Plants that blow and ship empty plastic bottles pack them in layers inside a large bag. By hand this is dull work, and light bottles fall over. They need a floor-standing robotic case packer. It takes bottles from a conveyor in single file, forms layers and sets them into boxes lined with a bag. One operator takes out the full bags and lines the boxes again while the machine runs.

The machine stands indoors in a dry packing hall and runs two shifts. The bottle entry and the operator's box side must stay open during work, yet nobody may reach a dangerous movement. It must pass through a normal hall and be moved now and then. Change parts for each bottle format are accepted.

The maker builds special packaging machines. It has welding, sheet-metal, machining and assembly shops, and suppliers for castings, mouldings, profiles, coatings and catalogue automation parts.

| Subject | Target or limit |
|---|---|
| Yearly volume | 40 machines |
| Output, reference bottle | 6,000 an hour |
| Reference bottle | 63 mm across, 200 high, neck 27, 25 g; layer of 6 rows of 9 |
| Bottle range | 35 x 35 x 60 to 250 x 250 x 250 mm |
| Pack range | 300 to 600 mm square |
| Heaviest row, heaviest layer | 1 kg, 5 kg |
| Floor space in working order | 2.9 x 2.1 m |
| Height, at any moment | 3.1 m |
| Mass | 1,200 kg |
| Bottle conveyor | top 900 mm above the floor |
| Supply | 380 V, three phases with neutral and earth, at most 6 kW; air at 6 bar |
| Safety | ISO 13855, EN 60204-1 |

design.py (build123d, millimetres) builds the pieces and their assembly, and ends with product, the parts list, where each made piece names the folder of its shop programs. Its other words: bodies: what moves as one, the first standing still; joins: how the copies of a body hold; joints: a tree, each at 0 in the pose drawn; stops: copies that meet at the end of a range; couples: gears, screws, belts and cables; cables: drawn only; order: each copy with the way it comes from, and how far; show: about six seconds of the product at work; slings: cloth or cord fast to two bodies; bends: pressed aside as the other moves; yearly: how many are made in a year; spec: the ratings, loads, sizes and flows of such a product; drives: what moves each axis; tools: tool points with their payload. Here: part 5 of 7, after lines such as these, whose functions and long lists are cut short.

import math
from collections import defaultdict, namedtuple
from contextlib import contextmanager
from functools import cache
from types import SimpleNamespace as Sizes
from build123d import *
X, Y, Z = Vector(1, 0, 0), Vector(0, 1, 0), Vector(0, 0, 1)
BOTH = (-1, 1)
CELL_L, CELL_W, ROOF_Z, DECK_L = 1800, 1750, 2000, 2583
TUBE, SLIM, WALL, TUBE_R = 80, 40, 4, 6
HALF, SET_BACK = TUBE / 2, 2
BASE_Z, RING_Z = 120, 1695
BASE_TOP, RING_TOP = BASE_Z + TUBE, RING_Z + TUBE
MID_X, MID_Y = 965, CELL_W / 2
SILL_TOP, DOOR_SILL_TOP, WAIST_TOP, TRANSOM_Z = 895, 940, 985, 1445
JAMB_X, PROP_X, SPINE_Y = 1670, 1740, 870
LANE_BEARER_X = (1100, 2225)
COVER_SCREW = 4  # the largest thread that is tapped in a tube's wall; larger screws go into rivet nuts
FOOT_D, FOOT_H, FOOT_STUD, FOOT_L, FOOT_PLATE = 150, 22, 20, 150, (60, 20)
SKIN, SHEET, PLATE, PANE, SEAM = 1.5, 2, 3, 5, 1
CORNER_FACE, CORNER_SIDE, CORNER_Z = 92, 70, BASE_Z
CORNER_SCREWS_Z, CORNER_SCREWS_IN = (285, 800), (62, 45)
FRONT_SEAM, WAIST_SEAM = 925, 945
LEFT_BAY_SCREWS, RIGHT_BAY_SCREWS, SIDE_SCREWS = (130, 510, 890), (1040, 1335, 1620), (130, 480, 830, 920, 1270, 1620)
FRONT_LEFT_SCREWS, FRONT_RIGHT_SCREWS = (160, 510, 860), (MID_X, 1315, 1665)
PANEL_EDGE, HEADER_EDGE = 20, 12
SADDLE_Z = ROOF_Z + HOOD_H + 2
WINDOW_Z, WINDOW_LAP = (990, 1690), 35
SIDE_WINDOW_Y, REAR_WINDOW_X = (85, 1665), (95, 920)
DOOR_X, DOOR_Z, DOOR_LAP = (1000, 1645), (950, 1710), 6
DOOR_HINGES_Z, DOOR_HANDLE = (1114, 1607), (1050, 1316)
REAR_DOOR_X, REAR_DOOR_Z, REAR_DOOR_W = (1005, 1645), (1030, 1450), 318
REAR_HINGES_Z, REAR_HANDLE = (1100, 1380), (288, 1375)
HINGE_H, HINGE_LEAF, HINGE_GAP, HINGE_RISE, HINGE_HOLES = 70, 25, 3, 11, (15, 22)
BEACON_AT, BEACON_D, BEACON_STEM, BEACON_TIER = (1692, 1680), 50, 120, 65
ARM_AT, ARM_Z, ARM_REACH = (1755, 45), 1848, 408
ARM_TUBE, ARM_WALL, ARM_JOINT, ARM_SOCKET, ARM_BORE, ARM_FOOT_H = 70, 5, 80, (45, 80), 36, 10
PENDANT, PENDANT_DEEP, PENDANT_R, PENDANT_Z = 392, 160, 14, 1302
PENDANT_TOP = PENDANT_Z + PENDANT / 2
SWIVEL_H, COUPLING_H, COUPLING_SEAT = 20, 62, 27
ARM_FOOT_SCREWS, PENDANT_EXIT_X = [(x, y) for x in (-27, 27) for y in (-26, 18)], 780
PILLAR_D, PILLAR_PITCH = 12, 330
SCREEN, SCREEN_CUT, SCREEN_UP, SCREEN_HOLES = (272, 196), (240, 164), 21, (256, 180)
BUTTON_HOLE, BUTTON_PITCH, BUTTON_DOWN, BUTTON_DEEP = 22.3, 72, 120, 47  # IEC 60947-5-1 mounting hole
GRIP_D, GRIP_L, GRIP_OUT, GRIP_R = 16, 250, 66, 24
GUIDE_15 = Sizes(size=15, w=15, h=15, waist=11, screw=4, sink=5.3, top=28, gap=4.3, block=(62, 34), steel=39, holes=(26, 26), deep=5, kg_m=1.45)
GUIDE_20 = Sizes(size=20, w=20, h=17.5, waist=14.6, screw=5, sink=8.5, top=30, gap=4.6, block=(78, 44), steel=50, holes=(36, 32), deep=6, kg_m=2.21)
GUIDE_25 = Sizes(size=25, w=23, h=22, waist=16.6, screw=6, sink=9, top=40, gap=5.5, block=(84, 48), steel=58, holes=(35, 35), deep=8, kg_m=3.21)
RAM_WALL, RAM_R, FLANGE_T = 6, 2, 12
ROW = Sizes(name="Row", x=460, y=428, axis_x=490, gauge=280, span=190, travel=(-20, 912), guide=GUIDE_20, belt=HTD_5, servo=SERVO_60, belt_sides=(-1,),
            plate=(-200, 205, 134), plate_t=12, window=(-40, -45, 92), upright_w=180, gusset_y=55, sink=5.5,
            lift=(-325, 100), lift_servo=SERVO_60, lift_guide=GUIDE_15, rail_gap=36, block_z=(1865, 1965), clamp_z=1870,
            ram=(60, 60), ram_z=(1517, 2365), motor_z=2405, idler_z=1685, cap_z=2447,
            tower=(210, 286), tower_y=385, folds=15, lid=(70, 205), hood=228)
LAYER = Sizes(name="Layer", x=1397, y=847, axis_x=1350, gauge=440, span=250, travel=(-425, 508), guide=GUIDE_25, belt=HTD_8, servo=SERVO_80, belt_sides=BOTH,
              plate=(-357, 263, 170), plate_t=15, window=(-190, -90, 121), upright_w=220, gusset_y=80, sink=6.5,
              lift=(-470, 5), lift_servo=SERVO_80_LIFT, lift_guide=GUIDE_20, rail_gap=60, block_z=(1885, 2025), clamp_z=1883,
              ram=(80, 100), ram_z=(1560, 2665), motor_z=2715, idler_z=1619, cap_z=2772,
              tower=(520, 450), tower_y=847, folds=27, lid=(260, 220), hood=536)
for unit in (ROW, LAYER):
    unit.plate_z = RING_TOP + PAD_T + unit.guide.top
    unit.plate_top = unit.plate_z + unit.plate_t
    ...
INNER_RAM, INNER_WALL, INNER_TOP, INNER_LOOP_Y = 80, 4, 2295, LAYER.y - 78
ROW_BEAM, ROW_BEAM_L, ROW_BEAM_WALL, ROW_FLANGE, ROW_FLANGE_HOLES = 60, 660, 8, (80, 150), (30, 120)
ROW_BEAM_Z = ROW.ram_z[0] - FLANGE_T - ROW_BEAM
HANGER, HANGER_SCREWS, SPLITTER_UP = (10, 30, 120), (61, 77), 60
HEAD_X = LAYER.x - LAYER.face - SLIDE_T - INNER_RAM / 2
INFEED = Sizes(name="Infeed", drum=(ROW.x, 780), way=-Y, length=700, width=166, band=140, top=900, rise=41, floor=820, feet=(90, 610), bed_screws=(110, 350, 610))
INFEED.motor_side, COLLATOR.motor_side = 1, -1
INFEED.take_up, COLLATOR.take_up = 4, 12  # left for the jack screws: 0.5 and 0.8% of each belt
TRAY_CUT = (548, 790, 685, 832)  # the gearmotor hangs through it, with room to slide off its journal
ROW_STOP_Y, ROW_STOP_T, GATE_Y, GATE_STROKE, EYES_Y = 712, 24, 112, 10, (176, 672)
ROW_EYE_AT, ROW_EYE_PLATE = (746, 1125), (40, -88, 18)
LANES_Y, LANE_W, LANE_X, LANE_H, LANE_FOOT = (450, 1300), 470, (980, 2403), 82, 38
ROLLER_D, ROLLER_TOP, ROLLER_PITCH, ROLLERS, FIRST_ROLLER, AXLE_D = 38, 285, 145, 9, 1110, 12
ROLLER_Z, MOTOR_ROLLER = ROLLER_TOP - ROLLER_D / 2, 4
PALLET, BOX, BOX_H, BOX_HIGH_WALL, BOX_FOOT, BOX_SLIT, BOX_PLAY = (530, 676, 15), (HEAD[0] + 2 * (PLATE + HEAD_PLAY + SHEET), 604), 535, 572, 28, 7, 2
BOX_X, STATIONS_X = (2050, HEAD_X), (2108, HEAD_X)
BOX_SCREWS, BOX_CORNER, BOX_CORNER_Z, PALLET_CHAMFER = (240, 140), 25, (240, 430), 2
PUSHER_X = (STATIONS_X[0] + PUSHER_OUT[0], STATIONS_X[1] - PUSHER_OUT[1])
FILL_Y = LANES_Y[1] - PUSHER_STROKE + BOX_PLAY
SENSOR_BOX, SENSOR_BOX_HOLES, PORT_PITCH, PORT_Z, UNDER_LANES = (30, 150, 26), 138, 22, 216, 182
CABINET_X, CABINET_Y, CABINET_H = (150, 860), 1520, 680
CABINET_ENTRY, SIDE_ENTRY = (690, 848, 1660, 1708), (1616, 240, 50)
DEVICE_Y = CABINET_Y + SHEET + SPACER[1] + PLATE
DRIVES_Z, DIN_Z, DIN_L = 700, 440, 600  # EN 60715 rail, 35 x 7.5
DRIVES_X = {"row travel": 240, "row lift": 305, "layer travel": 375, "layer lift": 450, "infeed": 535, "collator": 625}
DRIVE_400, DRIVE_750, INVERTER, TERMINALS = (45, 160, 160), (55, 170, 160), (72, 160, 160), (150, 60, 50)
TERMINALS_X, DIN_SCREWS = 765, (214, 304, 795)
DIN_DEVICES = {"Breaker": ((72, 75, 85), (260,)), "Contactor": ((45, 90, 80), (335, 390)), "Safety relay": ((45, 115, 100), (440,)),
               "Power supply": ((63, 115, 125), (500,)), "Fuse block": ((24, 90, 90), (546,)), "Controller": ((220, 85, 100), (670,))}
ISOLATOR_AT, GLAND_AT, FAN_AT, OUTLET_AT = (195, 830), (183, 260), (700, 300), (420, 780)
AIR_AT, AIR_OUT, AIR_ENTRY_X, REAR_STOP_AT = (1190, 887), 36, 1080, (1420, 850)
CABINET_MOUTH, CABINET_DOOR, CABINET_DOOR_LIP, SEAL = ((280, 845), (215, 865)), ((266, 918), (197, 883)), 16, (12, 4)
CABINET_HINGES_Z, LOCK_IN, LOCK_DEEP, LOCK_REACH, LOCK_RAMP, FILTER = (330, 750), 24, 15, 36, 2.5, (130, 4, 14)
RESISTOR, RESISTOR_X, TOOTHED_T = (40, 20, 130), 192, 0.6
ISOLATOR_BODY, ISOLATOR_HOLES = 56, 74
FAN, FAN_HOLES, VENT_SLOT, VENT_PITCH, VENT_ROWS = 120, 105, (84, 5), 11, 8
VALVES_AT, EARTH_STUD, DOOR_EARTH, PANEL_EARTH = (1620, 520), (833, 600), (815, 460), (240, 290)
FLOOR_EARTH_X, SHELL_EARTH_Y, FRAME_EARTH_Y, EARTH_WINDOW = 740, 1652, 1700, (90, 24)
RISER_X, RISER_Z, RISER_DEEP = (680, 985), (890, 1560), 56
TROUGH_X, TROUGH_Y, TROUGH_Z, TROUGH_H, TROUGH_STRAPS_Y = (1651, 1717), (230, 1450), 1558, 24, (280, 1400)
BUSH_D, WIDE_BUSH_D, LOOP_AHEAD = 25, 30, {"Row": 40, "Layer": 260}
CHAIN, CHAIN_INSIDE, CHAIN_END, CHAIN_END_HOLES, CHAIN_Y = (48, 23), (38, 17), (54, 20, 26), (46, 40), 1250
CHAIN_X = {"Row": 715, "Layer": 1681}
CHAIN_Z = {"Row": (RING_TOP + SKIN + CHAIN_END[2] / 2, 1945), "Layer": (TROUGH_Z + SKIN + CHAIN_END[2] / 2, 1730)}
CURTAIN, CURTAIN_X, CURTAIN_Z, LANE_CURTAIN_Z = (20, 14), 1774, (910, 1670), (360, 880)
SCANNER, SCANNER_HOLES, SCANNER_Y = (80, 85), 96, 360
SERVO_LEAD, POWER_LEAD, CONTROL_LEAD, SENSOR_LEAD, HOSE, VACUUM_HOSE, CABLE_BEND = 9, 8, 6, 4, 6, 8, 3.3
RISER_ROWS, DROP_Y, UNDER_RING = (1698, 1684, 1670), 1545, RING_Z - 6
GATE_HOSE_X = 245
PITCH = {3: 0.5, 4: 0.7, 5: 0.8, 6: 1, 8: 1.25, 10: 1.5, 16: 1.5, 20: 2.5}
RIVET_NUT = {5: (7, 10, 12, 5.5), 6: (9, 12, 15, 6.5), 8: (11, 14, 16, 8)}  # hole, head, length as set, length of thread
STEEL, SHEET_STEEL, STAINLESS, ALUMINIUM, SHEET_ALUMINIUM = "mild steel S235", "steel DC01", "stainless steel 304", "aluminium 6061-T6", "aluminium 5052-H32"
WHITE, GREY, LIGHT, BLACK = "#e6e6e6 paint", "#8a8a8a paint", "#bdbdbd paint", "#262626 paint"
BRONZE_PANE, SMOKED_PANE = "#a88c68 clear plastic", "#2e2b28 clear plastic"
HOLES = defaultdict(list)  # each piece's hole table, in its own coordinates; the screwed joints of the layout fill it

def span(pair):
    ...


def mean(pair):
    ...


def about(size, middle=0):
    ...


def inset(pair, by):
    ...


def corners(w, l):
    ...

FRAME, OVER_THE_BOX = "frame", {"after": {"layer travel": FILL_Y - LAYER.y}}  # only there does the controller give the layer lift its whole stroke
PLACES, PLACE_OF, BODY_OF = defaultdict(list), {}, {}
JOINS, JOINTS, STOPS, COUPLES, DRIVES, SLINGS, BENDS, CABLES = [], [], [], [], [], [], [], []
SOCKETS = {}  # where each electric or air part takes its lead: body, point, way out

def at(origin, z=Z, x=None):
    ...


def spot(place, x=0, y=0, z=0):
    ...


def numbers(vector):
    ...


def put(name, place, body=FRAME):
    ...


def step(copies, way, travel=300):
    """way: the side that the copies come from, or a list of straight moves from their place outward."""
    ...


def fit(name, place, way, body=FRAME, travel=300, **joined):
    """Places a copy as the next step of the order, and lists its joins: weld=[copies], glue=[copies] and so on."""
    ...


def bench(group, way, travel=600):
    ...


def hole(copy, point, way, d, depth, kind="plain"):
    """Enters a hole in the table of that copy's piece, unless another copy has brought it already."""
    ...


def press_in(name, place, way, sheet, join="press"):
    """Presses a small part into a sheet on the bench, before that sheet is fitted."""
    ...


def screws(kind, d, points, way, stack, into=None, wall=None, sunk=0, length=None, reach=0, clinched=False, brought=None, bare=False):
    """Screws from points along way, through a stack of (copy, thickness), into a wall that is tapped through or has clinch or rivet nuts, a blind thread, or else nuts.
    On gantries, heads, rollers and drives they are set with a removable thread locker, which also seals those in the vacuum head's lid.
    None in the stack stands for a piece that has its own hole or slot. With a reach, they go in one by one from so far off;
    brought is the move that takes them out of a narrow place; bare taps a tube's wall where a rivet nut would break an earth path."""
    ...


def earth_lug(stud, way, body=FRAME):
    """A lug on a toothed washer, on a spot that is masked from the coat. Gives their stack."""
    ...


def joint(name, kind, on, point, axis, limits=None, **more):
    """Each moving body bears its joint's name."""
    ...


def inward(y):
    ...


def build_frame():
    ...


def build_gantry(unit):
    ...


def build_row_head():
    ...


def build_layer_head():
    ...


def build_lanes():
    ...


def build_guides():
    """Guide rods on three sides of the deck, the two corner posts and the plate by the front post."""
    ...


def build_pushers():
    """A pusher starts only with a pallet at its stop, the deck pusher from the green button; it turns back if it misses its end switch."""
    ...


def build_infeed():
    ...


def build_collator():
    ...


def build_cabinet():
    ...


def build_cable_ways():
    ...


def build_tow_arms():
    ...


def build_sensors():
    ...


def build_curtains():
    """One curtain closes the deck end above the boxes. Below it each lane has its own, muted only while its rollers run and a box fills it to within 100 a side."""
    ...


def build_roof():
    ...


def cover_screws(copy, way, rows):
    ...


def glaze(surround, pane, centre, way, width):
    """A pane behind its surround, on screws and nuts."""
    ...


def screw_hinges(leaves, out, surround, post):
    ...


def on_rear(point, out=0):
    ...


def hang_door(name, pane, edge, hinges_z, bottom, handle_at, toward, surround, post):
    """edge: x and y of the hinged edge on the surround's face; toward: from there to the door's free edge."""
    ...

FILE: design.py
def build_covers():
    low, head, waist = BASE_Z + PANEL_EDGE, RING_Z + HALF, about(2 * PANEL_EDGE, WAIST_SEAM)
    middle = mean((CORNER_Z, RING_TOP))
    names = ("Corner cover", "Corner cover", "Front deck corner cover", "Rear deck corner cover")
    for k, (name, post, (x, y)) in enumerate(zip(names, frame.posts, ((0, 0), (0, CELL_W), (CELL_L, 0), (CELL_L, CELL_W)))):
        along, across = (-X if x else X), inward(y)
        copy = fit(name, at((x, y, middle), along.cross(across), along), -across)
        face, side = Vector(x, y) + along * CORNER_SCREWS_IN[0], Vector(x, y) + across * CORNER_SCREWS_IN[1]
        heights = about(2 * CORNER_SCREWS_Z[0], mean((BASE_TOP, RING_Z)))
        cover_screws(copy, across, [([face + Z * z for z in heights], post), ([face + Z * (middle - CORNER_SCREWS_Z[1])], frame.base[k % 2]),
                                    ([face + Z * (middle + CORNER_SCREWS_Z[1])], frame.top[k % 2])])
        cover_screws(copy, along, [([side + Z * z for z in heights], post)])

    def along_x(stations, y, z):
        return [(x, y, z) for x in stations]

    def along_y(x, stations, z):
        return [(x, y, z) for y in stations]

    high, edges = SILL_TOP - PANEL_EDGE, inset((RING_Z, RING_TOP), HEADER_EDGE)
    cover_screws(fit("Front left panel", Pos(), -Y), Y, [(along_x(FRONT_LEFT_SCREWS, 0, low), frame.base[0]), (along_x(FRONT_LEFT_SCREWS, 0, high), frame.sill)])
    on_post, *on_sill = along_x(FRONT_RIGHT_SCREWS, 0, high)
    cover_screws(fit("Front right panel", Pos(), -Y), Y, [(along_x(FRONT_RIGHT_SCREWS, 0, low), frame.base[0]), ([on_post], frame.middle[0]), (on_sill, frame.door_sill)])
    cover_screws(fit("Front header", Pos(), -Y), Y, [(along_x(LEFT_BAY_SCREWS, 0, z), frame.top[0]) for z in edges])
    surround = fit("Door surround", Pos(), -Y)
    cover_screws(surround, Y, [(along_x(RIGHT_BAY_SCREWS, 0, edges[1]), frame.top[0]), (along_x(RIGHT_BAY_SCREWS, 0, SILL_TOP + PANEL_EDGE), frame.door_sill)])
    hang_door("front door", "Front door", (DOOR_X[1], -SKIN), DOOR_HINGES_Z, DOOR_Z[0], (DOOR_X[1] - DOOR_HANDLE[0], DOOR_HANDLE[1]), -X, surround, frame.jambs[0])
    cover_screws(fit("Right header", Pos(X=CELL_L), X), -X, [(along_y(CELL_L, SIDE_SCREWS, head), frame.right_top)])
    for way, stations in ((X, SIDE_SCREWS[:3]), (-X, SIDE_SCREWS[3:])):
        copy = fit("Side panel", at((-SKIN / 2, MID_Y, 0), Z, way), -X)
        cover_screws(copy, X, [(along_y(0, stations, low), frame.left_base), (along_y(0, stations, waist[0]), frame.left_girt)])
    with bench("side window", -X):
        surround = fit("Side surround", Pos(), -X)
        glaze(surround, "Side window", (0, MID_Y, mean(WINDOW_Z)), X, span(SIDE_WINDOW_Y))
    cover_screws(surround, X, [(along_y(0, SIDE_SCREWS, head), frame.left_top), (along_y(0, SIDE_SCREWS, waist[1]), frame.left_girt)])
    rear = Pos(Y=CELL_W)
    with bench("service panel", Y):
        lid = fit("Service panel", rear, Y)
        hinges = build_service_panel(lid)
    with bench("rear window", Y):
        window = fit("Rear window surround", rear, Y)
        glaze(window, "Rear window", (mean(REAR_WINDOW_X), CELL_W, mean(WINDOW_Z)), -Y, span(REAR_WINDOW_X))
    with bench("rear panel", Y):
        lower = fit("Rear panel", rear, Y)
        seat = on_rear(REAR_STOP_AT)  # a second stop button, by the rear doors
        hole(lower, seat.position, Y, BUTTON_HOLE, SKIN)
        fit("Emergency stop", seat * Pos(Z=SKIN), Y)
        fit("Ring nut", seat, -Y)
        seat = on_rear((AIR_ENTRY_X, AIR_AT[1]), SKIN)
        hole(lower, seat.position, -Y, BUSH_D, SKIN)
        fit("Panel grommet", seat, Y, snap=[lower])
    surround = fit("Rear door surround", rear, Y)
    for below, above, stations, girt in ((lid, window, LEFT_BAY_SCREWS, frame.rear_girts[0]), (lower, surround, RIGHT_BAY_SCREWS, frame.rear_girts[1])):
        cover_screws(below, -Y, [(along_x(stations, CELL_W, low), frame.base[1]), (along_x(stations, CELL_W, waist[0]), girt)])
        cover_screws(above, -Y, [(along_x(stations, CELL_W, head), frame.top[1]), (along_x(stations, CELL_W, waist[1]), girt)])
    screw_hinges(hinges, Y, lid, frame.middle[1])
    build_rear_fittings(lower)
    for name, x, toward, post in (("rear left door", REAR_DOOR_X[0], X, frame.middle[1]), ("rear right door", REAR_DOOR_X[1], -X, frame.jambs[1])):
        hang_door(name, "Rear door", (x, CELL_W + SKIN), REAR_HINGES_Z, REAR_DOOR_Z[0], REAR_HANDLE, toward, surround, post)


def build_service_panel(lid):
    """Main switch and mains gland sit on the fixed front, beside the door. Gives the door's hinges."""
    seat = on_rear(ISOLATOR_AT)
    switch = [put("Isolator", seat * Pos(Z=SKIN)), put("Isolator knob", seat * Pos(Z=SKIN), "main switch")]
    step(switch, Y)
    screws("Button", 4, [spot(seat, x, y, SKIN + 5) for x, y in corners(ISOLATOR_HOLES, ISOLATOR_HOLES)], -Y, [(switch[0], 5), (lid, SKIN)])
    joint("main switch", "hinge", FRAME, seat.position, Y, (0, 90), holds_by=switch)
    seat = on_rear(GLAND_AT)
    hole(lid, seat.position, Y, 25.5, SKIN)
    fit("Mains gland", seat * Pos(Z=SKIN), Y)
    fit("Gland nut", seat, -Y)
    stud = at(on_rear(PANEL_EARTH).position, -Y, -Z)
    screws("Button", 5, [spot(stud, z=-SKIN)], -Y, [(lid, SKIN), *earth_lug(stud, -Y)[::-1]])
    return build_cabinet_door(lid)


def build_cabinet_door(lid):
    """A sealed door that opens only with a key (EN 60204-1), and breathes through two filters."""
    body, inner, outer, leaves = "cabinet door", SKIN + PANE - SHEET, SKIN + PANE, []
    locks = {f"cabinet lock {k + 1}": at((CABINET_MOUTH[0][0] + LOCK_IN, CELL_W + outer, z), Y, -X) for k, z in enumerate(CABINET_HINGES_Z)}
    with bench(body, Y, 100):
        door = fit("Cabinet door", Pos(Y=CELL_W + inner), Y, body)
        fit("Cabinet door seal", Pos(Y=CELL_W + inner), -Y, body, glue=[door])
        fan = fit("Cabinet fan", on_rear(FAN_AT, inner), -Y, body)
        for middle, behind in ((FAN_AT, [(fan, 25)]), (OUTLET_AT, [])):
            seat = on_rear(middle, outer)
            grille = fit("Vent filter", seat, Y, body)
            screws("Button", 4, [spot(seat, x, y, FILTER[1]) for x, y in corners(FAN_HOLES, FAN_HOLES)], -Y, [(grille, FILTER[1]), (door, SHEET), *behind])
        stud = at(on_rear(DOOR_EARTH, inner).position, -Y, -Z)
        screws("Button", 5, [spot(stud, z=-SHEET)], -Y, [(door, SHEET), *earth_lug(stud, -Y, body)[::-1]])
        for z in CABINET_HINGES_Z:
            place = at((CABINET_DOOR[0][1] + HINGE_GAP, CELL_W + SKIN, z), -Z, X)
            leaves.append([put("Hinge frame leaf", place), put("Hinge door leaf", place, body)])
            step(leaves[-1], Y)
            points = [spot(place, -HINGE_HOLES[0] - 2, -2 * PANE, v) for v in about(2 * HINGE_HOLES[1])]
            screws("Countersunk", 5, points, -Y, [(leaves[-1][1], PANE)], door, SHEET, clinched=True)
            for point in points:
                hole(lid, point - Y * 2 * PANE, -Y, 8, SKIN)  # clears the screw's tip
        inserts = []
        for name, seat in locks.items():
            hole(door, seat.position, -Y, BUTTON_HOLE, SHEET)
            housing = put("Lock housing", seat, body)
            inserts.append(put("Lock insert", seat, name))
            step([housing, inserts[-1]], Y)
            fit("Ring nut", seat * Pos(Z=-SHEET), -Y, body)
            joint(name, "hinge", body, seat.position, Y, (0, 90), holds_by=[housing, inserts[-1]])
    for (name, seat), insert in zip(locks.items(), inserts):
        fit("Lock cam", seat, -Y, name)
        fit("Toothed washer", at(spot(seat, z=-LOCK_DEEP - PLATE), -Y), -Y, name)
        screws("Button", 5, [spot(seat, z=-LOCK_DEEP - PLATE - TOOTHED_T)], Y, [(None, TOOTHED_T + 0.2)], insert)
    joint(body, "hinge", FRAME, spot(place, 0, -HINGE_RISE), -Z, (0, 110), holds_by=leaves[0], after=dict.fromkeys(locks, 90))
    JOINTS.insert(-len(locks), JOINTS.pop())  # the door carries its locks
    return leaves


def build_rear_fittings(rear_panel):
    """The air unit hangs outside, where it is read, set and drained with the cabinet shut."""
    seat = at(on_rear(AIR_AT, SKIN + AIR_OUT).position, Z, Y)
    air = fit("Air service unit", seat, Y)
    screws("Button", COVER_SCREW, [spot(seat, 4 - AIR_OUT, y, 28) for y in about(102)], -Y, [(air, 4), (rear_panel, SKIN)], frame.rear_girts[1], WALL)
    SOCKETS["air"] = FRAME, spot(seat, y=40), -X


def build_pendant():
    arm, swivel = "pendant arm", "pendant"
    base, knee = Vector(*ARM_AT, RING_TOP), Vector(*ARM_AT, ARM_Z)
    elbow_at = knee + X * ARM_REACH
    centre = Vector(elbow_at.X, elbow_at.Y, PENDANT_Z)

    def pin(fitting, tube_copy, point, across):
        screws("Button", 5, [point + Y * ARM_JOINT / 2 + across * v for v in about(ARM_TUBE / 2)], -Y, [(fitting, (ARM_JOINT - ARM_TUBE) / 2)], tube_copy, ARM_WALL)

    foot = fit("Arm foot", Pos(base), Z)
    screws("Cap", 6, [base + Vector(x, y, ARM_FOOT_H) for x, y in ARM_FOOT_SCREWS], -Z, [(foot, ARM_FOOT_H)], frame.top[0], WALL, 6.5)
    for mouth, out in ((base, Z), (Vector(PENDANT_EXIT_X, TUBE, RING_Z + HALF), Y)):
        hole(frame.top[0], mouth, -out, BUSH_D, WALL)
        fit("Tube grommet", at(mouth, out), out if out is Z else [Y * 30, Z * -100, Y * -200], snap=[frame.top[0]])
    with bench("arm", Z, 300):
        knuckle = fit("Arm knuckle", Pos(knee), Z, arm)
        boom = fit("Arm boom", Pos(knee + X * ARM_SOCKET[0]), X, arm)
        pin(knuckle, boom, knee + X * mean(ARM_SOCKET), Z)
        elbow = fit("Arm elbow", Pos(elbow_at), X, arm)
        pin(elbow, boom, elbow_at - X * mean(ARM_SOCKET), Z)
        neck = centre + Z * (PENDANT / 2 + SWIVEL_H)
        drop = fit("Arm drop", Pos(neck + Z * COUPLING_SEAT), -Z, arm)
        pin(elbow, drop, elbow_at - Z * mean(ARM_SOCKET), X)
        coupling, flange = put("Pendant coupling", Pos(neck), arm), put("Pendant swivel", Pos(neck - Z * SWIVEL_H), swivel)
        step([coupling, flange], -Z)
        pin(coupling, drop, neck + Z * mean((COUPLING_SEAT, COUPLING_H)), X)
    joint(arm, "hinge", FRAME, base, -Z, (0, 90), holds_by=[foot, knuckle])
    joint(swivel, "hinge", arm, neck, Z, (-45, 90), holds_by=[coupling, flange])
    front = centre - Y * PENDANT_DEEP / 2
    with bench("pendant", -Z, 200):
        face = fit("Pendant face", Pos(front), -Y, swivel)
        pillars = [fit("Pendant pillar", Pos(front + Vector(x, PLATE, z)), Y, swivel, weld=[face]) for x, z in corners(PILLAR_PITCH, PILLAR_PITCH)]
        top = fit("Pendant top", Pos(centre), Y, swivel, weld=[face])
        bottom = fit("Pendant bottom", Pos(centre), Y, swivel, weld=[face, top])
        for side in BOTH:
            place = at(centre + X * side * PENDANT / 2, Y * -side, X * side)
            grip = fit("Pendant grip", place, X * side, swivel)
            for half, v in zip((bottom, top), about(GRIP_L)):
                screws("Cap", 6, [spot(place, -PLATE, v)], X * side, [(half, PLATE)], grip)
        place = at(front + Z * SCREEN_UP, -Y)
        screen = fit("Touch screen", place, -Y, swivel)
        screws("Cap", 3, [spot(place, x, y, -PLATE) for x, y in corners(*SCREEN_HOLES)], -Y, [(face, PLATE)], screen, 6, length=8)
        for k, name in enumerate(("Black button", "Green button", "Blue button", "Emergency stop")):
            place = at(front + Vector((k - 1.5) * BUTTON_PITCH, 0, -BUTTON_DOWN), -Y)
            hole(face, place.position, Y, BUTTON_HOLE, PLATE)
            fit(name, place, -Y, swivel)
            fit("Ring nut", place * Pos(Z=-PLATE), Y, swivel)
    under = centre + Z * (PENDANT / 2 - PLATE)
    hole(top, under, Z, ARM_BORE, PLATE)
    screws("Cap", 6, [under + Vector(x, y) for x, y in corners(52, 52)], Z, [(top, PLATE)], flange)
    back = fit("Pendant back", Pos(centre + Y * PENDANT_DEEP / 2), Y, swivel)
    for pillar in pillars:
        screws("Button", 5, [spot(PLACE_OF[pillar], y=PENDANT_DEEP - PLATE)], -Y, [(back, PLATE)], pillar)


def build_boxes():
    for name, x, way in (("fill box", BOX_X[1], [Z * 10, X * (BOX_X[0] - BOX_X[1]), Z * 100]), ("deck box", BOX_X[0], Z)):
        top = Vector(x, LANES_Y[1], ROLLER_TOP + PALLET[2])
        with bench(name, way, 100):
            walls, angles = [], []
            for k, (wall, out) in enumerate((("Box side wall", X), ("Box end wall", Y), ("Box high wall", -X), ("Box end wall", -Y))):
                place = at(top + out * (BOX[k % 2] / 2 - SHEET), Z, out)
                walls.append(fit(wall, place, out, name, weld=angles[-1:]))
                angles.append(fit("Box corner", place * Pos(Y=BOX[1 - k % 2] / 2 - SHEET), Z, name, 400, weld=walls[-1:]))
            JOINS.append([angles[-1], walls[0], "weld"])
            pallet = fit("Pallet", Pos(x, LANES_Y[1], ROLLER_TOP), -Z, name)
            for k, wall in enumerate(walls):
                screws("Button", 6, [spot(PLACE_OF[wall], 18, y, SHEET) for y in about(2 * BOX_SCREWS[k % 2])], -Z, [(wall, SHEET)], pallet, PALLET[2], length=16)
    joint("fill box", "slide", FRAME, (BOX_X[1], LANES_Y[1], ROLLER_TOP), -Y, (0, LANES_Y[1] - FILL_Y), loose=True)
    joint("deck box", "slide", FRAME, (BOX_X[0], LANES_Y[1], ROLLER_TOP), -X, (0, BOX_X[0] - BOX_X[1]), loose=True, after={"fill box": LANES_Y[1] - FILL_Y})


frame = build_frame()
build_sensors()
build_cable_ways()
build_lanes()
build_guides()
build_pushers()
build_cabinet()
build_infeed()
build_collator()
build_gantry(ROW)
build_gantry(LAYER)
build_row_head()
build_layer_head()
build_tow_arms()
build_boxes()
build_roof()
build_curtains()
build_covers()
build_pendant()


# =============================== Cables and hoses ===============================

ORANGE, DARK, PALE, BLUE, EARTH = "#d9731a rubber", "black rubber", "grey rubber", "#3d7fc4 plastic", "#9bb52e plastic"


def cable(d, finish, *runs):
    """Each run is a body, the corners of the cable's way on it, and the size of a carrier that it lies in. Between two runs the cable is free."""
    through = []
    for body, points, *carrier in runs:
        line = [Vector(p) for p in points]
        ways = [(b - a).normalized() for a, b in zip(line, line[1:])]
        marks = [(line[0], ways[0])]
        for corner, a, b in zip(line[1:], ways, ways[1:]):
            reach = CABLE_BEND * max([d, *carrier]) * math.tan(math.radians(a.get_angle(b)) / 2)
            marks += [(corner - a * reach, a), (corner + b * reach, b)] if reach > 0.1 else []
        through += [[body, [round(v, 1) for v in point], numbers(way)] for point, way in marks + [(line[-1], ways[-1])]]
    CABLES.append({"d": d, "finish": finish, "through": through})


def course(start, *moves):
    """Corners from a start: each move gives the coordinates that change."""
    points = [Vector(start)]
    for move in moves:
        points.append(Vector(*[move.get(axis, old) for axis, old in zip("xyz", points[-1])]))
    return points


def to(**coordinates):
    return coordinates


def bushed_hole(copy, mouth, out, wall):
    name, d = {PLATE: ("Plate grommet", WIDE_BUSH_D), WALL: ("Tube grommet", BUSH_D), RAM_WALL: ("Ram grommet", BUSH_D)}[wall]
    hole(copy, mouth, -out, d, wall)
    press_in(name, at(mouth, out), out, copy, "snap")


def plug(name):
    return SOCKETS[name][1]


def drive_plug(name, side, y, x=-6):
    """On a drive's top (side 1) or underside (-1)."""
    return Vector(DRIVES_X[name] + x, y, DRIVES_Z + side * DRIVE_400[2] / 2)


def device_terminal(name, side, x=0, y=30, copy=0):
    (_, _, h), places = DIN_DEVICES[name]
    return Vector(places[copy] + x, DEVICE_Y + y, DIN_Z + side * h / 2)


def strip_terminal(x, z=0):
    return Vector(x, DEVICE_Y + TERMINALS[1], DRIVES_Z + z)


def valve_port(k, y):
    return Vector(CABINET_X[1] + PLATE + 55, y, VALVES_AT[1] + 22 * k)


def link(d, finish, a, b, z):
    """From one terminal up or down to a level, across, and into the other."""
    cable(d, finish, (FRAME, course(a, to(z=z), to(x=b.X, y=b.Y)) + [b]))


def wire_cabinet():
    switch = Vector(ISOLATOR_AT[0] + 10, CELL_W - 48, ISOLATOR_AT[1] - ISOLATOR_BODY / 2)
    cable(13, DARK, (FRAME, course((GLAND_AT[0], CELL_W + 44, GLAND_AT[1]), to(y=switch.Y), to(z=switch.Z))))
    link(POWER_LEAD, DARK, switch, device_terminal("Breaker", 1, 14), DIN_Z + 90)
    link(POWER_LEAD, DARK, device_terminal("Breaker", -1, 10), device_terminal("Contactor", -1), DIN_Z - 75)
    link(POWER_LEAD, DARK, device_terminal("Contactor", 1, -4), device_terminal("Contactor", 1, 4, copy=1), DIN_Z + 72)
    link(CONTROL_LEAD, DARK, device_terminal("Breaker", -1, -20, 15), device_terminal("Power supply", -1, 0, 15), DIN_Z - 100)
    for k, name in enumerate(DRIVES_X):
        source, drive = device_terminal("Contactor", -1, 7 * k - 17, 55, 1), drive_plug(name, -1, DEVICE_Y + 124 + 7 * (k % 3), 0)
        cable(CONTROL_LEAD, DARK, (FRAME, course(source, to(z=DIN_Z - 70), to(y=drive.Y), to(z=DIN_Z + 60), to(x=drive.X, z=drive.Z - 25)) + [drive]))
    buses = [drive_plug(name, -1, DEVICE_Y + 85) for name in DRIVES_X]
    for a, b in zip(buses, buses[1:]):
        link(SENSOR_LEAD, PALE, a + X * 6, b - X * 6, a.Z - 35)
    link(SENSOR_LEAD, PALE, buses[-1] + X * 6, device_terminal("Controller", 1, -45, 45), DIN_Z + 110)
    # 24 V for logic and brakes runs from servo drive to servo drive; both torque-off channels and the stop signal run on to the inverters too.
    feeds, stops = [drive_plug(name, -1, DEVICE_Y + 65) for name in list(DRIVES_X)[:4]], [drive_plug(name, -1, DEVICE_Y + 45) for name in DRIVES_X]
    for plugs in (feeds, stops):
        for a, b in zip(plugs, plugs[1:]):
            link(SENSOR_LEAD, PALE, a + X * 6, b - X * 6, a.Z - 35)
    link(SENSOR_LEAD, PALE, device_terminal("Fuse block", 1, 0, 42), feeds[-1] + X * 6, DIN_Z + 112)
    link(SENSOR_LEAD, PALE, device_terminal("Safety relay", 1, -14, 36), stops[0] - X * 6, DIN_Z + 122)
    resistor = Vector(RESISTOR_X, DEVICE_Y + 12, DRIVES_Z - RESISTOR[2] / 2)
    link(CONTROL_LEAD, DARK, resistor, drive_plug("layer lift", -1, DEVICE_Y + 25, -18), DIN_Z + 152)
    # The motor rollers' 24 V passes the fourth poles of both contactors.
    link(CONTROL_LEAD, PALE, device_terminal("Power supply", -1, 15, 42), device_terminal("Contactor", -1, 12, 42), DIN_Z - 115)
    link(CONTROL_LEAD, PALE, device_terminal("Contactor", 1, 0, 15), device_terminal("Contactor", 1, 0, 15, 1), DIN_Z + 72)
    link(CONTROL_LEAD, PALE, device_terminal("Contactor", -1, 10, 30, 1), device_terminal("Fuse block", -1, 0, 14), DIN_Z - 130)
    link(CONTROL_LEAD, PALE, device_terminal("Power supply", 1, 0, 54), device_terminal("Fuse block", 1, 0, 54), DIN_Z + 85)
    link(SENSOR_LEAD, PALE, device_terminal("Fuse block", 1, 6), device_terminal("Controller", 1, -85), DIN_Z + 85)
    link(SENSOR_LEAD, PALE, device_terminal("Fuse block", 1, -6), device_terminal("Safety relay", 1), DIN_Z + 85)
    for copy in (0, 1):
        link(SENSOR_LEAD, PALE, device_terminal("Safety relay", 1, 0, 45 + 10 * copy), device_terminal("Contactor", 1, 0, 45 + 10 * copy, copy), DIN_Z + 75)
    under = Vector(TERMINALS_X, DEVICE_Y + 30, DRIVES_Z - TERMINALS[2] / 2)
    link(10, PALE, device_terminal("Controller", 1, 50), under + X * 50, DIN_Z + 95)
    link(CONTROL_LEAD, PALE, device_terminal("Safety relay", 1, 0, 15), under - X * 25 - Y * 15, DIN_Z + 140)
    link(SENSOR_LEAD, PALE, device_terminal("Fuse block", 1, 0, 20), under - X * 50, DIN_Z + 125)
    # The fan's lead and the door's earth wire cross to the door in loops by its hinges.
    fan = Vector(FAN_AT[0] + 40, CELL_W - 8, FAN_AT[1] + FAN / 2)
    cable(SENSOR_LEAD, PALE, (FRAME, course(device_terminal("Fuse block", -1, 0, 54), to(z=fan.Z), to(y=CELL_W - 90), to(x=DOOR_EARTH[0] - 55), to(z=560), to(x=DOOR_EARTH[0] - 20), to(z=530))),
          ("cabinet door", course((DOOR_EARTH[0] - 20, fan.Y, FAN_AT[1]), to(z=fan.Z + 30), to(x=fan.X)) + [fan]))
    cable(SENSOR_LEAD, EARTH, (FRAME, course(under + X * 68, to(z=under.Z - 12), to(y=DEVICE_Y + 3, z=EARTH_STUD[1] + 30), to(z=EARTH_STUD[1] + 19))))
    for x, y in ((-8, SHELL_EARTH_Y), (0, FRAME_EARTH_Y)):
        lug = Vector(FLOOR_EARTH_X + 19, y, BASE_TOP + 3 + SHEET * (y == SHELL_EARTH_Y))
        cable(SENSOR_LEAD, EARTH, (FRAME, course(under + Vector(30 + x, 20), to(z=FAN_AT[1] + x), to(y=y), to(z=lug.Z + 2)) + [lug]))
    lug = Vector(PANEL_EARTH[0], CELL_W - 3.5, PANEL_EARTH[1] - 19)
    cable(SENSOR_LEAD, EARTH, (FRAME, course(under + Vector(38, 20), to(z=FAN_AT[1] - 16), to(y=CELL_W - 75), to(z=BASE_TOP + 20), to(x=lug.X), to(y=lug.Y)) + [lug]))
    lug = Vector(DOOR_EARTH[0], CELL_W + 1, DOOR_EARTH[1] - 19)
    cable(SENSOR_LEAD, EARTH, (FRAME, course(under + Vector(61, 20), to(z=600), to(y=CELL_W - 90), to(z=530))), ("cabinet door", [(lug.X, lug.Y - 6, FAN_AT[1]), lug]))
    # The valves hang outside, on the right wall.
    outside, (y, z, _) = CABINET_X[1] + PLATE, SIDE_ENTRY
    cable(CONTROL_LEAD, PALE, (FRAME, course(device_terminal("Controller", -1, 100, 50), to(z=z + 12), to(x=outside - 40, y=y + 12), to(x=outside + 20), to(z=z + 100), to(y=y + 40, z=z + 160), to(z=VALVES_AT[1] - 75))))
    top = VALVES_AT[1] + 75
    for d, finish, rise, back in ((10, BLUE, 3, 0), (SENSOR_LEAD, PALE, -5, 12)):
        cable(d, finish, (FRAME, course(plug("air") + Z * rise, to(x=AIR_ENTRY_X), to(y=CELL_W - 60 + back), to(z=top + 85), to(x=outside + 13, y=VALVES_AT[0] + 20 + back), to(z=top))))


def from_drive(name, x, z):
    """From a drive's top to its place in the riser."""
    return course(drive_plug(name, 1, DEVICE_Y + 102 - 11 * list(DRIVES_X).index(name)), to(z=z), to(x=x), to(y=RISER_ROWS[0]))


def onward(points, *moves):
    return points[:-1] + course(points[-1], *moves)


def wire_gantries():
    over = RISER_Z[1] + 70
    for name, x, z in (("row travel", 702, 812), ("layer travel", 752, 830)):
        socket = plug(name)
        top = socket.Z + 40
        cable(SERVO_LEAD, ORANGE, (FRAME, onward(from_drive(name, x, z), to(z=over), to(y=DROP_Y + 15), to(z=top), to(x=socket.X, y=socket.Y)) + [socket]))

    def chain_way(unit, offset):
        """A lead's place at the chain's fixed end, and the loop in which it rolls from there to the tow arm."""
        x, (low, high), arm = CHAIN_X[unit.name] + offset, CHAIN_Z[unit.name], unit.y + unit.plate[2] * (unit is LAYER)
        bend = arm - LOOP_AHEAD[unit.name]
        return Vector(x, CHAIN_Y, low), course((x, bend + 10, low), to(y=bend - (high - low) / 2), to(z=high), to(y=arm))

    def to_the_ram(unit, riser, offset, outward, back=0):
        """From the riser through the chain, up behind the upright, and down through its grip into the hanging loop. Gives these runs and the place in the ram's grip."""
        travel, (fixed, loop), (upright, ram) = unit.name.lower() + " travel", chain_way(unit, offset), unit.loop_ends
        arm, x = loop[-1] + Y * 10, upright.X + unit.plate_t / 2 + 10
        if unit is ROW:
            feed, rise = [to(x=fixed.X, y=DROP_Y), to(z=fixed.Z)], [to(y=arm.Y + 66 + offset), to(x=x), to(z=SADDLE_Z - 25 + offset)]
        else:
            feed = [to(x=fixed.X), to(y=TROUGH_Y[1] + 20, z=fixed.Z)]
            rise = [to(y=arm.Y + 40), to(z=ROOF_Z - 70 - offset), to(y=arm.Y - 40 - offset), to(x=x), to(z=SADDLE_Z - 25 - offset)]
        carriage = course(arm, *rise, to(y=unit.y - unit.upright_w / 2 - 12), to(x=upright.X + outward, y=upright.Y + back), to(z=upright.Z - 12))
        return [(FRAME, onward(riser, *feed) + [fixed]), (travel, loop, CHAIN[1]), (travel, carriage)], ram + Vector(-outward, back, -10)

    def from_strip(x, z):
        return course(strip_terminal(x), to(y=RISER_ROWS[1]), to(z=z))

    for unit, x, z, offset in ((ROW, CHAIN_X["Row"], 821, 0), (LAYER, 840, 839, 5)):
        key = unit.name.lower()
        socket = plug(key + " lift")
        runs, leg = to_the_ram(unit, onward(from_drive(key + " lift", x, z), to(z=over + 12 * (unit is LAYER))), offset, 4.5)
        cable(SERVO_LEAD, ORANGE, *runs, (key + " lift", course(leg, to(z=socket.Z - 80), to(x=socket.X, y=socket.Y, z=socket.Z - 25)) + [socket]))
        # The energy chain, 38 x 17 inside on a radius of 75, carries its own upper run. Its links are drawn as two plain bands
        for offset in about(CHAIN[0] - CHAIN[1]):
            fixed, loop = chain_way(unit, offset)
            cable(CHAIN[1], "black plastic", (FRAME, [fixed, fixed - Y * 30]), (key + " travel", loop[:-1] + [loop[-1] - Y * CHAIN_END[1]]))
    # Two hoses open and close the jaws. They run down inside the row ram, with the lead of the jaws' switch.
    (front, rear), enter, leave = about(ROW.ram[1], ROW.y), ROW.ram_z[1] - 110, ROW.ram_z[0] + SPLITTER_UP
    bushed_hole(ROW.ram_copy, (ROW.x, front, enter), -Y, RAM_WALL)
    bushed_hole(ROW.ram_copy, (ROW.x, rear, leave + 40), Y, RAM_WALL)
    hole(ROW.ram_copy, (ROW.x, front, leave), Y, BUSH_D, RAM_WALL)
    for side in BOTH:
        riser = course(valve_port(2, 1625 - 10 * side), to(x=944 + 4 * side), to(y=RISER_ROWS[1]), to(z=over - 35 + 4 * side), to(y=DROP_Y))
        runs, leg = to_the_ram(ROW, riser, 8 * side, -2.5, -4.2 * side)
        cable(HOSE, BLUE, *runs, ("row lift", course(leg, to(z=enter), to(x=ROW.x + 4 * side, y=front - 35), to(y=ROW.y), to(z=leave), to(y=front))))
        for end in BOTH:
            cable(HOSE, DARK, ("row lift", course(plug(("gripper", end, side)), to(z=ROW_BEAM_Z + 30), to(y=front - 12 + 5 * end), to(z=leave + 10 * end), to(x=ROW.x + 26 * side))))
    socket = plug("jaw switch")
    runs, leg = to_the_ram(ROW, from_strip(735, over), 14.5, -7)
    cable(SENSOR_LEAD, DARK, *runs, ("row lift", course(leg, to(z=enter + 6), to(x=ROW.x, y=front - 35), to(y=ROW.y + 8), to(z=leave + 40), to(y=rear + 65),
                                                        to(z=ROW_BEAM_Z + ROW_BEAM + 6), to(y=socket.Y)) + [socket]))
    # The ejector's hose and the vacuum switch's lead pass a second loop between the two rams, and run down inside the inner one.
    out = plug("ejector").Z + 32
    bushed_hole("Inner ram-1", (HEAD_X, LAYER.y + INNER_RAM / 2, out), Y, INNER_WALL)
    for d, finish, name, aside, (runs, leg) in (
            (VACUUM_HOSE, BLUE, "ejector", 2, to_the_ram(LAYER, course(valve_port(1, 1625), to(x=968), to(y=RISER_ROWS[1]), to(z=over + 12)), -5, -4.5)),
            (SENSOR_LEAD, DARK, "vacuum switch", -5, to_the_ram(LAYER, from_strip(831, over + 22), -13, 0, 6.5))):
        socket = plug(name)
        cable(d, finish, *runs, ("layer lift", course(leg, to(z=leg.Z + 70), to(x=LAYER.loop_ends[1].X + aside, y=INNER_LOOP_Y), to(z=INNER_TOP + mean(LAYER.lift)))),
              ("layer telescope", course((HEAD_X + aside, INNER_LOOP_Y, INNER_TOP), to(z=INNER_TOP + 35), to(y=LAYER.y), to(z=out), to(y=socket.Y), to(x=socket.X)) + [socket]))

def wire_belts_and_deck():
    below, beside = INFEED.floor - 30, WAIST_TOP - HALF
    for name, x, z, level, moves in (("infeed", 702, 850, beside, [to(z=670), to(x=655, y=SPINE_Y + 50)]), ("collator", 714, 850, beside + 12, [to(x=130), to(z=870), to(x=666)])):
        cable(POWER_LEAD, DARK, (FRAME, course(plug(name), *moves, to(z=level), to(y=CABINET_Y), to(x=x, y=CABINET_Y + 100), to(y=RISER_ROWS[1]), to(z=z), to(y=DEVICE_Y + 752 - x),
                                               to(x=DRIVES_X[name] - 6), to(z=drive_plug(name, 1, 0).Z))))
    for k in range(2):
        x = TRAY_CUT[1] - 5 - 6 * k
        body, socket, way = SOCKETS[f"eye {k + 1}"]
        cable(SENSOR_LEAD, DARK, (body, [socket, socket + way * 10]),
              (FRAME, course((x, socket.Y, INFEED.floor + 40), to(z=INFEED.floor + 8), to(y=TRAY_CUT[2] + 35), to(z=below), to(y=SPINE_Y + 110),
                             to(z=beside - 14), to(y=CABINET_Y), to(x=740 - 10 * k, y=CABINET_Y + 100), to(y=RISER_ROWS[2]), to(z=DRIVES_Z + 12)) + [strip_terminal(740 - 10 * k, 12)]))
    bushed_hole("Infeed tray-1", (GATE_HOSE_X, GATE_Y, INFEED.floor), Z, PLATE)
    port = valve_port(0, 1585)
    body, socket, way = SOCKETS["gate"]
    cable(HOSE, DARK, (body, [socket, socket + way * 10]), (FRAME, course((GATE_HOSE_X, GATE_Y, INFEED.floor + 20), to(z=below), to(x=port.X + 25), to(y=port.Y), to(z=port.Z)) + [port]))
    y, z, _ = SIDE_ENTRY

    def to_cabinet(d, points, k, terminal):
        """Under the rear lane, along the rear rail, and in through the cabinet's wall."""
        cable(d, DARK, (FRAME, onward(points, to(y=y - 8), to(z=z + 8 - 7 * k), to(x=terminal.X), to(y=terminal.Y)) + [terminal]))

    for k, side in enumerate(BOTH):
        _, seat, way = SOCKETS["roller driver", side]
        axle = Vector(FIRST_ROLLER + MOTOR_ROLLER * ROLLER_PITCH, seat.Y - side * (PLATE + 2.5), ROLLER_Z - AXLE_D / 2 - 2.5)
        cable(SENSOR_LEAD, DARK, (FRAME, course(axle, to(z=BASE_TOP - 14), to(y=seat.Y + side * 55), to(z=seat.Z), to(x=seat.X - 42))))
        to_cabinet(CONTROL_LEAD, course(seat + way * 55 + X * 42, to(x=seat.X + 74 - 8 * k), to(z=BASE_TOP - 12)), k, device_terminal("Fuse block", -1, -5 * side, 28))
    # At each end of the lanes a sensor box gathers the eyes and the pusher's switches; the inner one takes the lane curtains' receivers too.
    for end, (x, pusher, outward) in enumerate(zip(LANE_BEARER_X[::-1], ("deck pusher", "fill pusher"), (1, -1))):
        inner, outer = x - outward * SENSOR_BOX[0] / 2, x + outward * SENSOR_BOX[0] / 2
        for lane, middle in zip(BOTH, LANES_Y):
            far, mid, near = [MID_Y + lane * PORT_PITCH * k for k in (2.5, 1.5, 0.5)]
            for name, level, port, face in ((("box eye", end, middle), UNDER_LANES, far, outer), (("muting eye", end, middle, -lane), UNDER_LANES, far, inner),
                                            (("muting eye", end, middle, lane), UNDER_LANES - 8, mid, inner)):
                cable(SENSOR_LEAD, DARK, (FRAME, course(plug(name), to(z=level), to(y=port), to(z=PORT_Z), to(x=face))))
            cable(SENSOR_LEAD, DARK, (FRAME, course(plug((pusher, lane)), to(y=near), to(x=outer))))
            if end:
                receiver = plug(f"lane curtain {3 + (lane > 0)}")
                cable(SENSOR_LEAD, DARK, (FRAME, course(receiver, to(x=PROP_X - SLIM), to(z=PORT_Z), to(x=PROP_X - 100, y=near), to(x=inner))))
        trunk = course((x, MID_Y + SENSOR_BOX[1] / 2, PORT_Z + 4), to(y=MID_Y + 100), to(x=x + 55, y=MID_Y + 130, z=UNDER_LANES))
        to_cabinet(CONTROL_LEAD, trunk, 2 + end, Vector(TERMINALS_X + 42 - 8 * end, DEVICE_Y + 30, DRIVES_Z - TERMINALS[2] / 2))
    stop = on_rear(REAR_STOP_AT, SKIN - BUTTON_DEEP).position
    for k, points in enumerate((course(plug("scanner"), to(y=SCANNER_Y + 70), to(x=PUSHER_X[1] - 37, z=z - 15), to(y=y + 2)),
                                course(stop, to(y=stop.Y - 20), to(z=400), to(x=MID_X + 60, y=stop.Y - 8), to(x=PUSHER_X[1] - 37), to(z=z - 4), to(y=y + 12)))):
        terminal = device_terminal("Safety relay", -1, 8 - 16 * k, 55)
        cable(SENSOR_LEAD, DARK, (FRAME, onward(points, to(x=terminal.X), to(y=terminal.Y - 3), to(z=terminal.Z))))
    wall, under = CABINET_X[1] + PLATE, VALVES_AT[1] - 75
    for side in BOTH:
        cable(HOSE, DARK, (FRAME, course(plug("deck pusher") + Vector(12 * side, 0, 4 * side), to(y=y + 2), to(x=wall + 13 + 4 * side), to(z=under))))
        start = plug("fill pusher") + X * 12 * side
        cable(HOSE, BLUE, (FRAME, course(start, to(y=start.Y - 36 - 4 * side), to(x=wall + 7 - 3 * side), to(y=y - 28), to(z=under))))


def wire_guards_and_pendant():
    def down_the_riser(points, x, z=UNDER_RING):
        return onward(points, *[to(x=x)] * (points[-1].X != x), to(y=RISER_ROWS[1], z=z), to(z=DRIVES_Z)) + [strip_terminal(x)]

    low, back = UNDER_RING - 62, CELL_W - 130
    for points, x, z in ((course(plug("row home"), to(z=low - 12), to(x=ROW.rails_x[0]), to(z=UNDER_RING), to(y=back)), 728, UNDER_RING),
                         (course(plug("light curtain 1"), to(x=CELL_L - 100), to(z=UNDER_RING - 6)), 762, UNDER_RING - 6),
                         (course(plug("door 1"), to(y=SLIM + 15), to(x=MID_X), to(z=UNDER_RING - 16), to(y=TUBE + 25)), 796, UNDER_RING - 16),
                         (course(plug("layer home"), to(z=low), to(x=LAYER.rails_x[0]), to(z=UNDER_RING), to(y=back)), 803, UNDER_RING),
                         (course((*BEACON_AT, ROOF_Z + BEACON_STEM), to(z=RING_TOP + 30), to(y=back + 20), to(z=UNDER_RING)), 810, UNDER_RING),
                         (course(plug("light curtain 2"), to(x=CELL_L - 60), to(x=CELL_L - 90, y=back + 35)), 817, plug("light curtain 2").Z),
                         (course(plug("door 2"), to(y=back + 45), to(z=low - 14), to(x=RISER_X[1] + 60), to(x=RISER_X[1], y=back + 25)), 824, low - 14)):
        cable(SENSOR_LEAD, DARK, (FRAME, down_the_riser(points, x, z)))
    cable(SENSOR_LEAD, DARK, (FRAME, course(plug("row eye"), to(y=RISER_ROWS[1]), to(z=DRIVES_Z)) + [strip_terminal(ROW_EYE_AT[0])]))
    # The lane curtains' senders take their 24 V from the bars above them; the second rear door switch hangs in series on the first.
    for k in (1, 2):
        sender = plug(f"lane curtain {k}")
        cable(SENSOR_LEAD, DARK, (FRAME, course(sender + inward(sender.Y) * 3, to(x=CURTAIN_X), to(z=CURTAIN_Z[0]))))
    first, second = plug("door 3"), plug("door 2") + X * 20
    cable(SENSOR_LEAD, DARK, (FRAME, [first, first - Y * 22, second - Y * 22, second]))
    # The screen's cable and that of the stop and reset buttons run side by side through the arm and the front top beam.
    neck = Vector(ARM_AT[0] + ARM_REACH, ARM_AT[1], PENDANT_TOP)
    face = neck.Y - PENDANT_DEEP / 2
    contacts = [Vector(neck.X + (k - 1.5) * BUTTON_PITCH, face + BUTTON_DEEP, PENDANT_Z - BUTTON_DOWN) for k in range(4)]
    cable(SENSOR_LEAD, PALE, ("pendant", course(contacts[2], to(y=contacts[2].Y + 18), to(x=contacts[3].X - 6), to(y=contacts[3].Y))))
    for contact in contacts[:2]:
        cable(SENSOR_LEAD, PALE, ("pendant", course(contact, to(y=contact.Y + 18), to(z=PENDANT_Z - 40), to(y=face + 40))))
    for d, side, inside in ((POWER_LEAD, -1, course((neck.X, face + 50, PENDANT_Z + SCREEN_UP + 50), to(y=neck.Y - 3))),
                            (CONTROL_LEAD, 1, course(contacts[3], to(y=neck.Y + 5), to(z=PENDANT_Z), to(x=neck.X, z=neck.Z - 70)))):
        y, x = inside[-1].Y, PENDANT_EXIT_X + 4 * side
        cable(d, PALE, ("pendant", onward(inside, to(z=neck.Z))),
              ("pendant arm", course((neck.X, y, ARM_Z - 60), to(z=ARM_Z), to(x=ARM_AT[0]), to(z=ARM_Z - 30))),
              (FRAME, down_the_riser(course((ARM_AT[0], y, RING_TOP - 10), to(z=RING_Z + HALF), to(x=x), to(y=back - 100), to(y=back - 20, z=UNDER_RING - 4)), x, UNDER_RING - 4)))


def pierce_entry_seal():
    """The membrane in the cabinet's top closes round each cable that passes it."""
    top = BASE_TOP + CABINET_H + 2
    for lead in CABLES:
        for (_, (x, y, z), _), (_, other, _) in zip(lead["through"], lead["through"][1:]):
            if min(z, other[2]) < top < max(z, other[2]) and CABINET_ENTRY[0] < x < CABINET_ENTRY[1] and CABINET_ENTRY[2] < y < CABINET_ENTRY[3]:
                hole("Cable entry seal-1", (x, y, top), -Z, lead["d"], 2)


wire_cabinet()
wire_gantries()
wire_belts_and_deck()
wire_guards_and_pendant()
pierce_entry_seal()


# =============================== The product ===============================

def thread(male, d, pitch, z0, z1):
    return {"male": male, "d": d, "pitch": pitch, "from": [0, 0, z0], "to": [0, 0, z1]}


def rivet_thread(d):
    _, _, length, threaded = RIVET_NUT[d]
    return thread(False, d, PITCH[d], threaded - length, -length)


def made(name, material, finish):
    return name, {"folder": name.lower().replace(" ", "_").replace("-", "_"), "material": material, "finish": finish}


def bought(name, sold_as, material, finish, grams, threads=(), **more):
    tapped = [{"male": False, "d": h.d, "pitch": PITCH[h.d], "from": list(h.at), "to": numbers(Vector(h.at) + Vector(h.way) * h.depth)}
              for h in HOLES[name] if h.kind in ("tapped", "blind")]
    return name, {"bought": sold_as, "material": material, "finish": finish, "grams": grams, **({"threads": [*threads, *tapped]} if threads or tapped else {}), **more}


def push(stroke):
    return {"fill pusher": stroke, "fill box": stroke - BOX_PLAY}


def roll_in(distance):
    return {"deck box": distance, "rear lane": -round(math.degrees(2 * distance / ROLLER_D))}


RAIL_NAME = {size: f"profile rail and carriages {size}, standard, cut to length, {load} kN" for size, load in ((15, 11.4), (20, 17.8), (25, 26.5))}
SERVO_NAME = {f"{unit} {axis}": f"AC servo motor 230 V {watts} W, {torque} N m, 3000 rpm, 17-bit batteryless multi-turn absolute encoder{brake}"
              for unit, watts, torque, hold in (("Row", 400, 1.27, 1.5), ("Layer", 750, 2.39, 3.2)) for axis, brake in (("travel", ""), ("lift", f", spring brake {hold} N m"))}
SERVO_NAME["Layer lift"] += ", safety-rated encoder"
GEARBOX_NAME = {60: "planetary gearbox 60, 5:1, sealed, 36 N m, 900 N radial, with clamping hub", 80: "planetary gearbox 80, 10:1, sealed, 45 N m, 2000 N radial, with clamping hub",
                "lift": "planetary gearbox 80, two stages, 12:1, sealed, 110 N m, 2000 N radial, with clamping hub"}
RIVET_NUT_NAME = {d: f"blind rivet nut M{d}, countersunk head, sheet 1.5-4.5, steel" for d in RIVET_NUT}
GEARMOTOR = "worm geared motor 380 V 200 W, 30:1, 93 rpm, 15 N m, hollow shaft 20"
GRIPPER = "long-stroke parallel air gripper, two cylinders of bore 16, 110 a jaw"
GATE = "compact air cylinder 12 x 10, spring return, with rubber nose"
PUSHER = "guided rodless air cylinder 32 x 850, cushioned, both ports at one end"
ROLLER = "conveyor roller 38 x 460, two grooves, ball bearings, axle 12 tapped M8"
DRIVEN_ROLLER = "motor roller 38 x 460, 24 V 30 W, geared, two grooves, axle 12 tapped M8"
ISOLATOR = "lockable rotary main switch, front mounting, 4 poles, 380 V 25 A"
BEACON = "signal tower 50, three LED tiers, 24 V 3 W"
CABINET_LOCK = "quarter-turn cabinet lock M22, 8 square key, with detents"

PIECES = dict([
    made("Front base beam", STEEL, BLACK),
    made("Rear base beam", STEEL, BLACK),
    made("Left base beam", STEEL, BLACK),
    made("Deck end beam", STEEL, BLACK),
    made("Lane bearer", STEEL, BLACK),
    made("Pusher bearer", STEEL, BLACK),
    made("Cabinet bearer", STEEL, BLACK),
    made("Closed end post", STEEL, BLACK),
    made("Front deck end post", STEEL, BLACK),
    made("Rear deck end post", STEEL, BLACK),
    made("Front middle post", STEEL, BLACK),
    made("Rear middle post", STEEL, BLACK),
    made("Infeed sill", STEEL, BLACK),
    made("Door sill", STEEL, BLACK),
    made("Rear left girt", STEEL, BLACK),
    made("Rear right girt", STEEL, BLACK),
    made("Transom", STEEL, BLACK),
    made("Left girt", STEEL, BLACK),
    made("Right girt", STEEL, BLACK),
    made("Spine", STEEL, BLACK),
    made("Collator bearer", STEEL, BLACK),
    made("Deck upright", STEEL, BLACK),
    made("Front jamb", STEEL, BLACK),
    made("Rear jamb", STEEL, BLACK),
    made("Front top beam", STEEL, BLACK),
    made("Rear top beam", STEEL, BLACK),
    made("Left top beam", STEEL, BLACK),
    made("Right top beam", STEEL, BLACK),
    made("Middle top beam", STEEL, BLACK),
    made("Gantry beam", STEEL, BLACK),
    made("Row rail pad", STEEL, "steel"),
    made("Layer rail pad", STEEL, "steel"),
    made("Jack lug", STEEL, BLACK),
    made("Foot plate", STEEL, BLACK),
    made("Post plate", STEEL, BLACK),
    made("Castor plate", STEEL, BLACK),
    bought("Levelling foot", "levelling foot M20, 150 high, steel disc 150, 20 kN", "steel", "stainless steel", 1700, threads=[thread(True, FOOT_STUD, 2.5, 45, FOOT_L)]),
    ("Foot lock nut", {"bought": "ISO4035 M20"}),
    bought("Castor fork", "low machine castor 75 x 46, solid polyamide wheel, 500 kg", "steel", "black steel", 600),
    bought("Castor wheel", "low machine castor 75 x 46, solid polyamide wheel, 500 kg", "PA6", "black plastic", 300),
    bought("Tube plug", "ribbed tube plug 80 x 80", "LDPE", "black plastic", 40),
    made("Corner cover", SHEET_STEEL, WHITE),
    made("Front deck corner cover", SHEET_STEEL, WHITE),
    made("Rear deck corner cover", SHEET_STEEL, WHITE),
    made("Front left panel", SHEET_STEEL, GREY),
    made("Front right panel", SHEET_STEEL, GREY),
    made("Front header", SHEET_STEEL, WHITE),
    made("Door surround", SHEET_STEEL, WHITE),
    made("Right header", SHEET_STEEL, WHITE),
    made("Side panel", SHEET_STEEL, GREY),
    made("Side surround", SHEET_STEEL, WHITE),
    made("Side window", "PC", BRONZE_PANE),
    made("Service panel", SHEET_STEEL, GREY),
    made("Cabinet door", SHEET_STEEL, GREY),
    made("Cabinet door seal", "foam", "dark grey foam"),
    made("Rear panel", SHEET_STEEL, GREY),
    made("Rear window surround", SHEET_STEEL, WHITE),
    made("Rear window", "PC", BRONZE_PANE),
    made("Rear door surround", SHEET_STEEL, WHITE),
    made("Front door", "PC", SMOKED_PANE),
    made("Rear door", "PC", BRONZE_PANE),
    bought("Hinge frame leaf", "friction hinge 70 x 46 for 5 mm panes, stop at 110 degrees", "zinc", LIGHT, 60),
    bought("Hinge door leaf", "friction hinge 70 x 46 for 5 mm panes, stop at 110 degrees", "zinc", LIGHT, 40),
    bought("Door handle", "bow handle, 90 between M5 inserts", "PA6-GF30", "black plastic", 35),
    made("Long fascia", SHEET_STEEL, WHITE),
    made("Front fascia", SHEET_STEEL, WHITE),
    made("Notch fascia", SHEET_STEEL, WHITE),
    made("Right fascia", SHEET_STEEL, WHITE),
    made("Rear fascia", SHEET_STEEL, WHITE),
    made("Left fascia", SHEET_STEEL, WHITE),
    made("Row roof", SHEET_STEEL, WHITE),
    made("Layer roof", SHEET_STEEL, WHITE),
    made("Housing side", SHEET_STEEL, BLACK),
    made("Row housing end", SHEET_STEEL, BLACK),
    made("Layer housing end", SHEET_STEEL, BLACK),
    bought("Row tower bellows", "box bellows 210 x 286, 15 folds, coated fabric", "fabric", "#242424 fabric", 450, flexible=True),
    bought("Layer tower bellows", "box bellows 520 x 450, 27 folds, coated fabric", "fabric", "#242424 fabric", 1500, flexible=True),
    bought("Row front slot bellows", "flat bellows 146 wide, 32 folds, coated fabric, front", "fabric", "#242424 fabric", 250, flexible=True),
    bought("Row rear slot bellows", "flat bellows 146 wide, 32 folds, coated fabric, rear", "fabric", "#242424 fabric", 250, flexible=True),
    bought("Layer front slot bellows", "flat bellows 454 wide, 32 folds, coated fabric, front", "fabric", "#242424 fabric", 700, flexible=True),
    bought("Layer rear slot bellows", "flat bellows 454 wide, 32 folds, coated fabric, rear", "fabric", "#242424 fabric", 700, flexible=True),
    bought("Row bellows hook", "edge profile, hard PVC, for 2 mm sheet, 152 long", "PVC", "black plastic", 15),
    bought("Layer bellows hook", "edge profile, hard PVC, for 2 mm sheet, 460 long", "PVC", "black plastic", 45),
    made("Row saddle", STEEL, BLACK),
    made("Layer saddle", STEEL, BLACK),
    made("Saddle pillar", ALUMINIUM, "aluminium"),
    made("Row tower cap", SHEET_ALUMINIUM, BLACK),
    made("Layer tower cap", SHEET_ALUMINIUM, BLACK),
    made("Row tower lid", SHEET_ALUMINIUM, BLACK),
    made("Layer tower lid", SHEET_ALUMINIUM, BLACK),
    made("Lid spacer", ALUMINIUM, "aluminium"),
    bought("Beacon stem", BEACON, "PA6", "black plastic", 160),
    bought("Amber lens", BEACON, "PC", "#c9ae3a plastic", 70),
    bought("Red lens", BEACON, "PC", "#b5362a plastic", 70),
    bought("Green lens", BEACON, "PC", "#3f8a40 plastic", 70),
    bought("Arm foot", "support arm top joint for tube 70, friction swivel", "aluminium", "dark grey paint", 250),
    bought("Arm knuckle", "support arm top joint for tube 70, friction swivel", "aluminium", WHITE, 900),
    bought("Arm elbow", "support arm elbow for tube 70", "aluminium", WHITE, 850),
    made("Arm boom", STEEL, WHITE),
    made("Arm drop", STEEL, WHITE),
    bought("Pendant coupling", "support arm housing coupling for tube 70, friction swivel", "aluminium", WHITE, 450),
    bought("Pendant swivel", "support arm housing coupling for tube 70, friction swivel", "aluminium", WHITE, 300),
    made("Pendant top", SHEET_STEEL, WHITE),
    made("Pendant bottom", SHEET_STEEL, WHITE),
    made("Pendant face", SHEET_STEEL, WHITE),
    made("Pendant back", SHEET_STEEL, WHITE),
    made("Pendant pillar", STEEL, WHITE),
    made("Pendant grip", STEEL, WHITE),
    bought("Touch screen", "touch panel 10 inch, 24 V 8 W, Ethernet", "ABS", "#454545 plastic", 1000),
    bought("Black button", "push button 22 mm, black, momentary, 24 V 3 A", "PA6", "black plastic", 18, threads=[thread(True, 22, 1.5, -14, -0.5)]),
    bought("Green button", "push button 22 mm, green, momentary, 24 V 3 A", "PA6", "#8fd070 plastic", 18, threads=[thread(True, 22, 1.5, -14, -0.5)]),
    bought("Blue button", "push button 22 mm, blue, momentary, 24 V 3 A", "PA6", "#554a9c plastic", 18, threads=[thread(True, 22, 1.5, -14, -0.5)]),
    bought("Emergency stop", "emergency stop button 22 mm, 40 mm head, twist release, two breaking contacts, 24 V 3 A", "PA6", "#b03a3a plastic", 28, threads=[thread(True, 22, 1.5, -14, -0.5)]),
    bought("Ring nut", "ring nut M22 x 1.5", "PA6", "black plastic", 3, threads=[thread(False, 22, 1.5, -9, 0)]),
    bought("Row travel rail", RAIL_NAME[20], "bearing steel", "ground steel", round(ROW.rail_l * GUIDE_20.kg_m)),
    bought("Layer travel rail", RAIL_NAME[25], "bearing steel", "ground steel", round(LAYER.rail_l * GUIDE_25.kg_m)),
    bought("Row lift rail", RAIL_NAME[15], "bearing steel", "ground steel", round(ROW.lift_rail_l * GUIDE_15.kg_m)),
    bought("Layer lift rail", RAIL_NAME[20], "bearing steel", "ground steel", round(LAYER.lift_rail_l * GUIDE_20.kg_m)),
    bought("Rail block 15", RAIL_NAME[15], "bearing steel", "ground steel", 180),
    bought("Rail block 20", RAIL_NAME[20], "bearing steel", "ground steel", 300),
    bought("Rail block 25", RAIL_NAME[25], "bearing steel", "ground steel", 510),
    bought("End buffer", "urethane stop 24 x 26 with steel sleeve", "TPU", "#c98a2a plastic", 14),
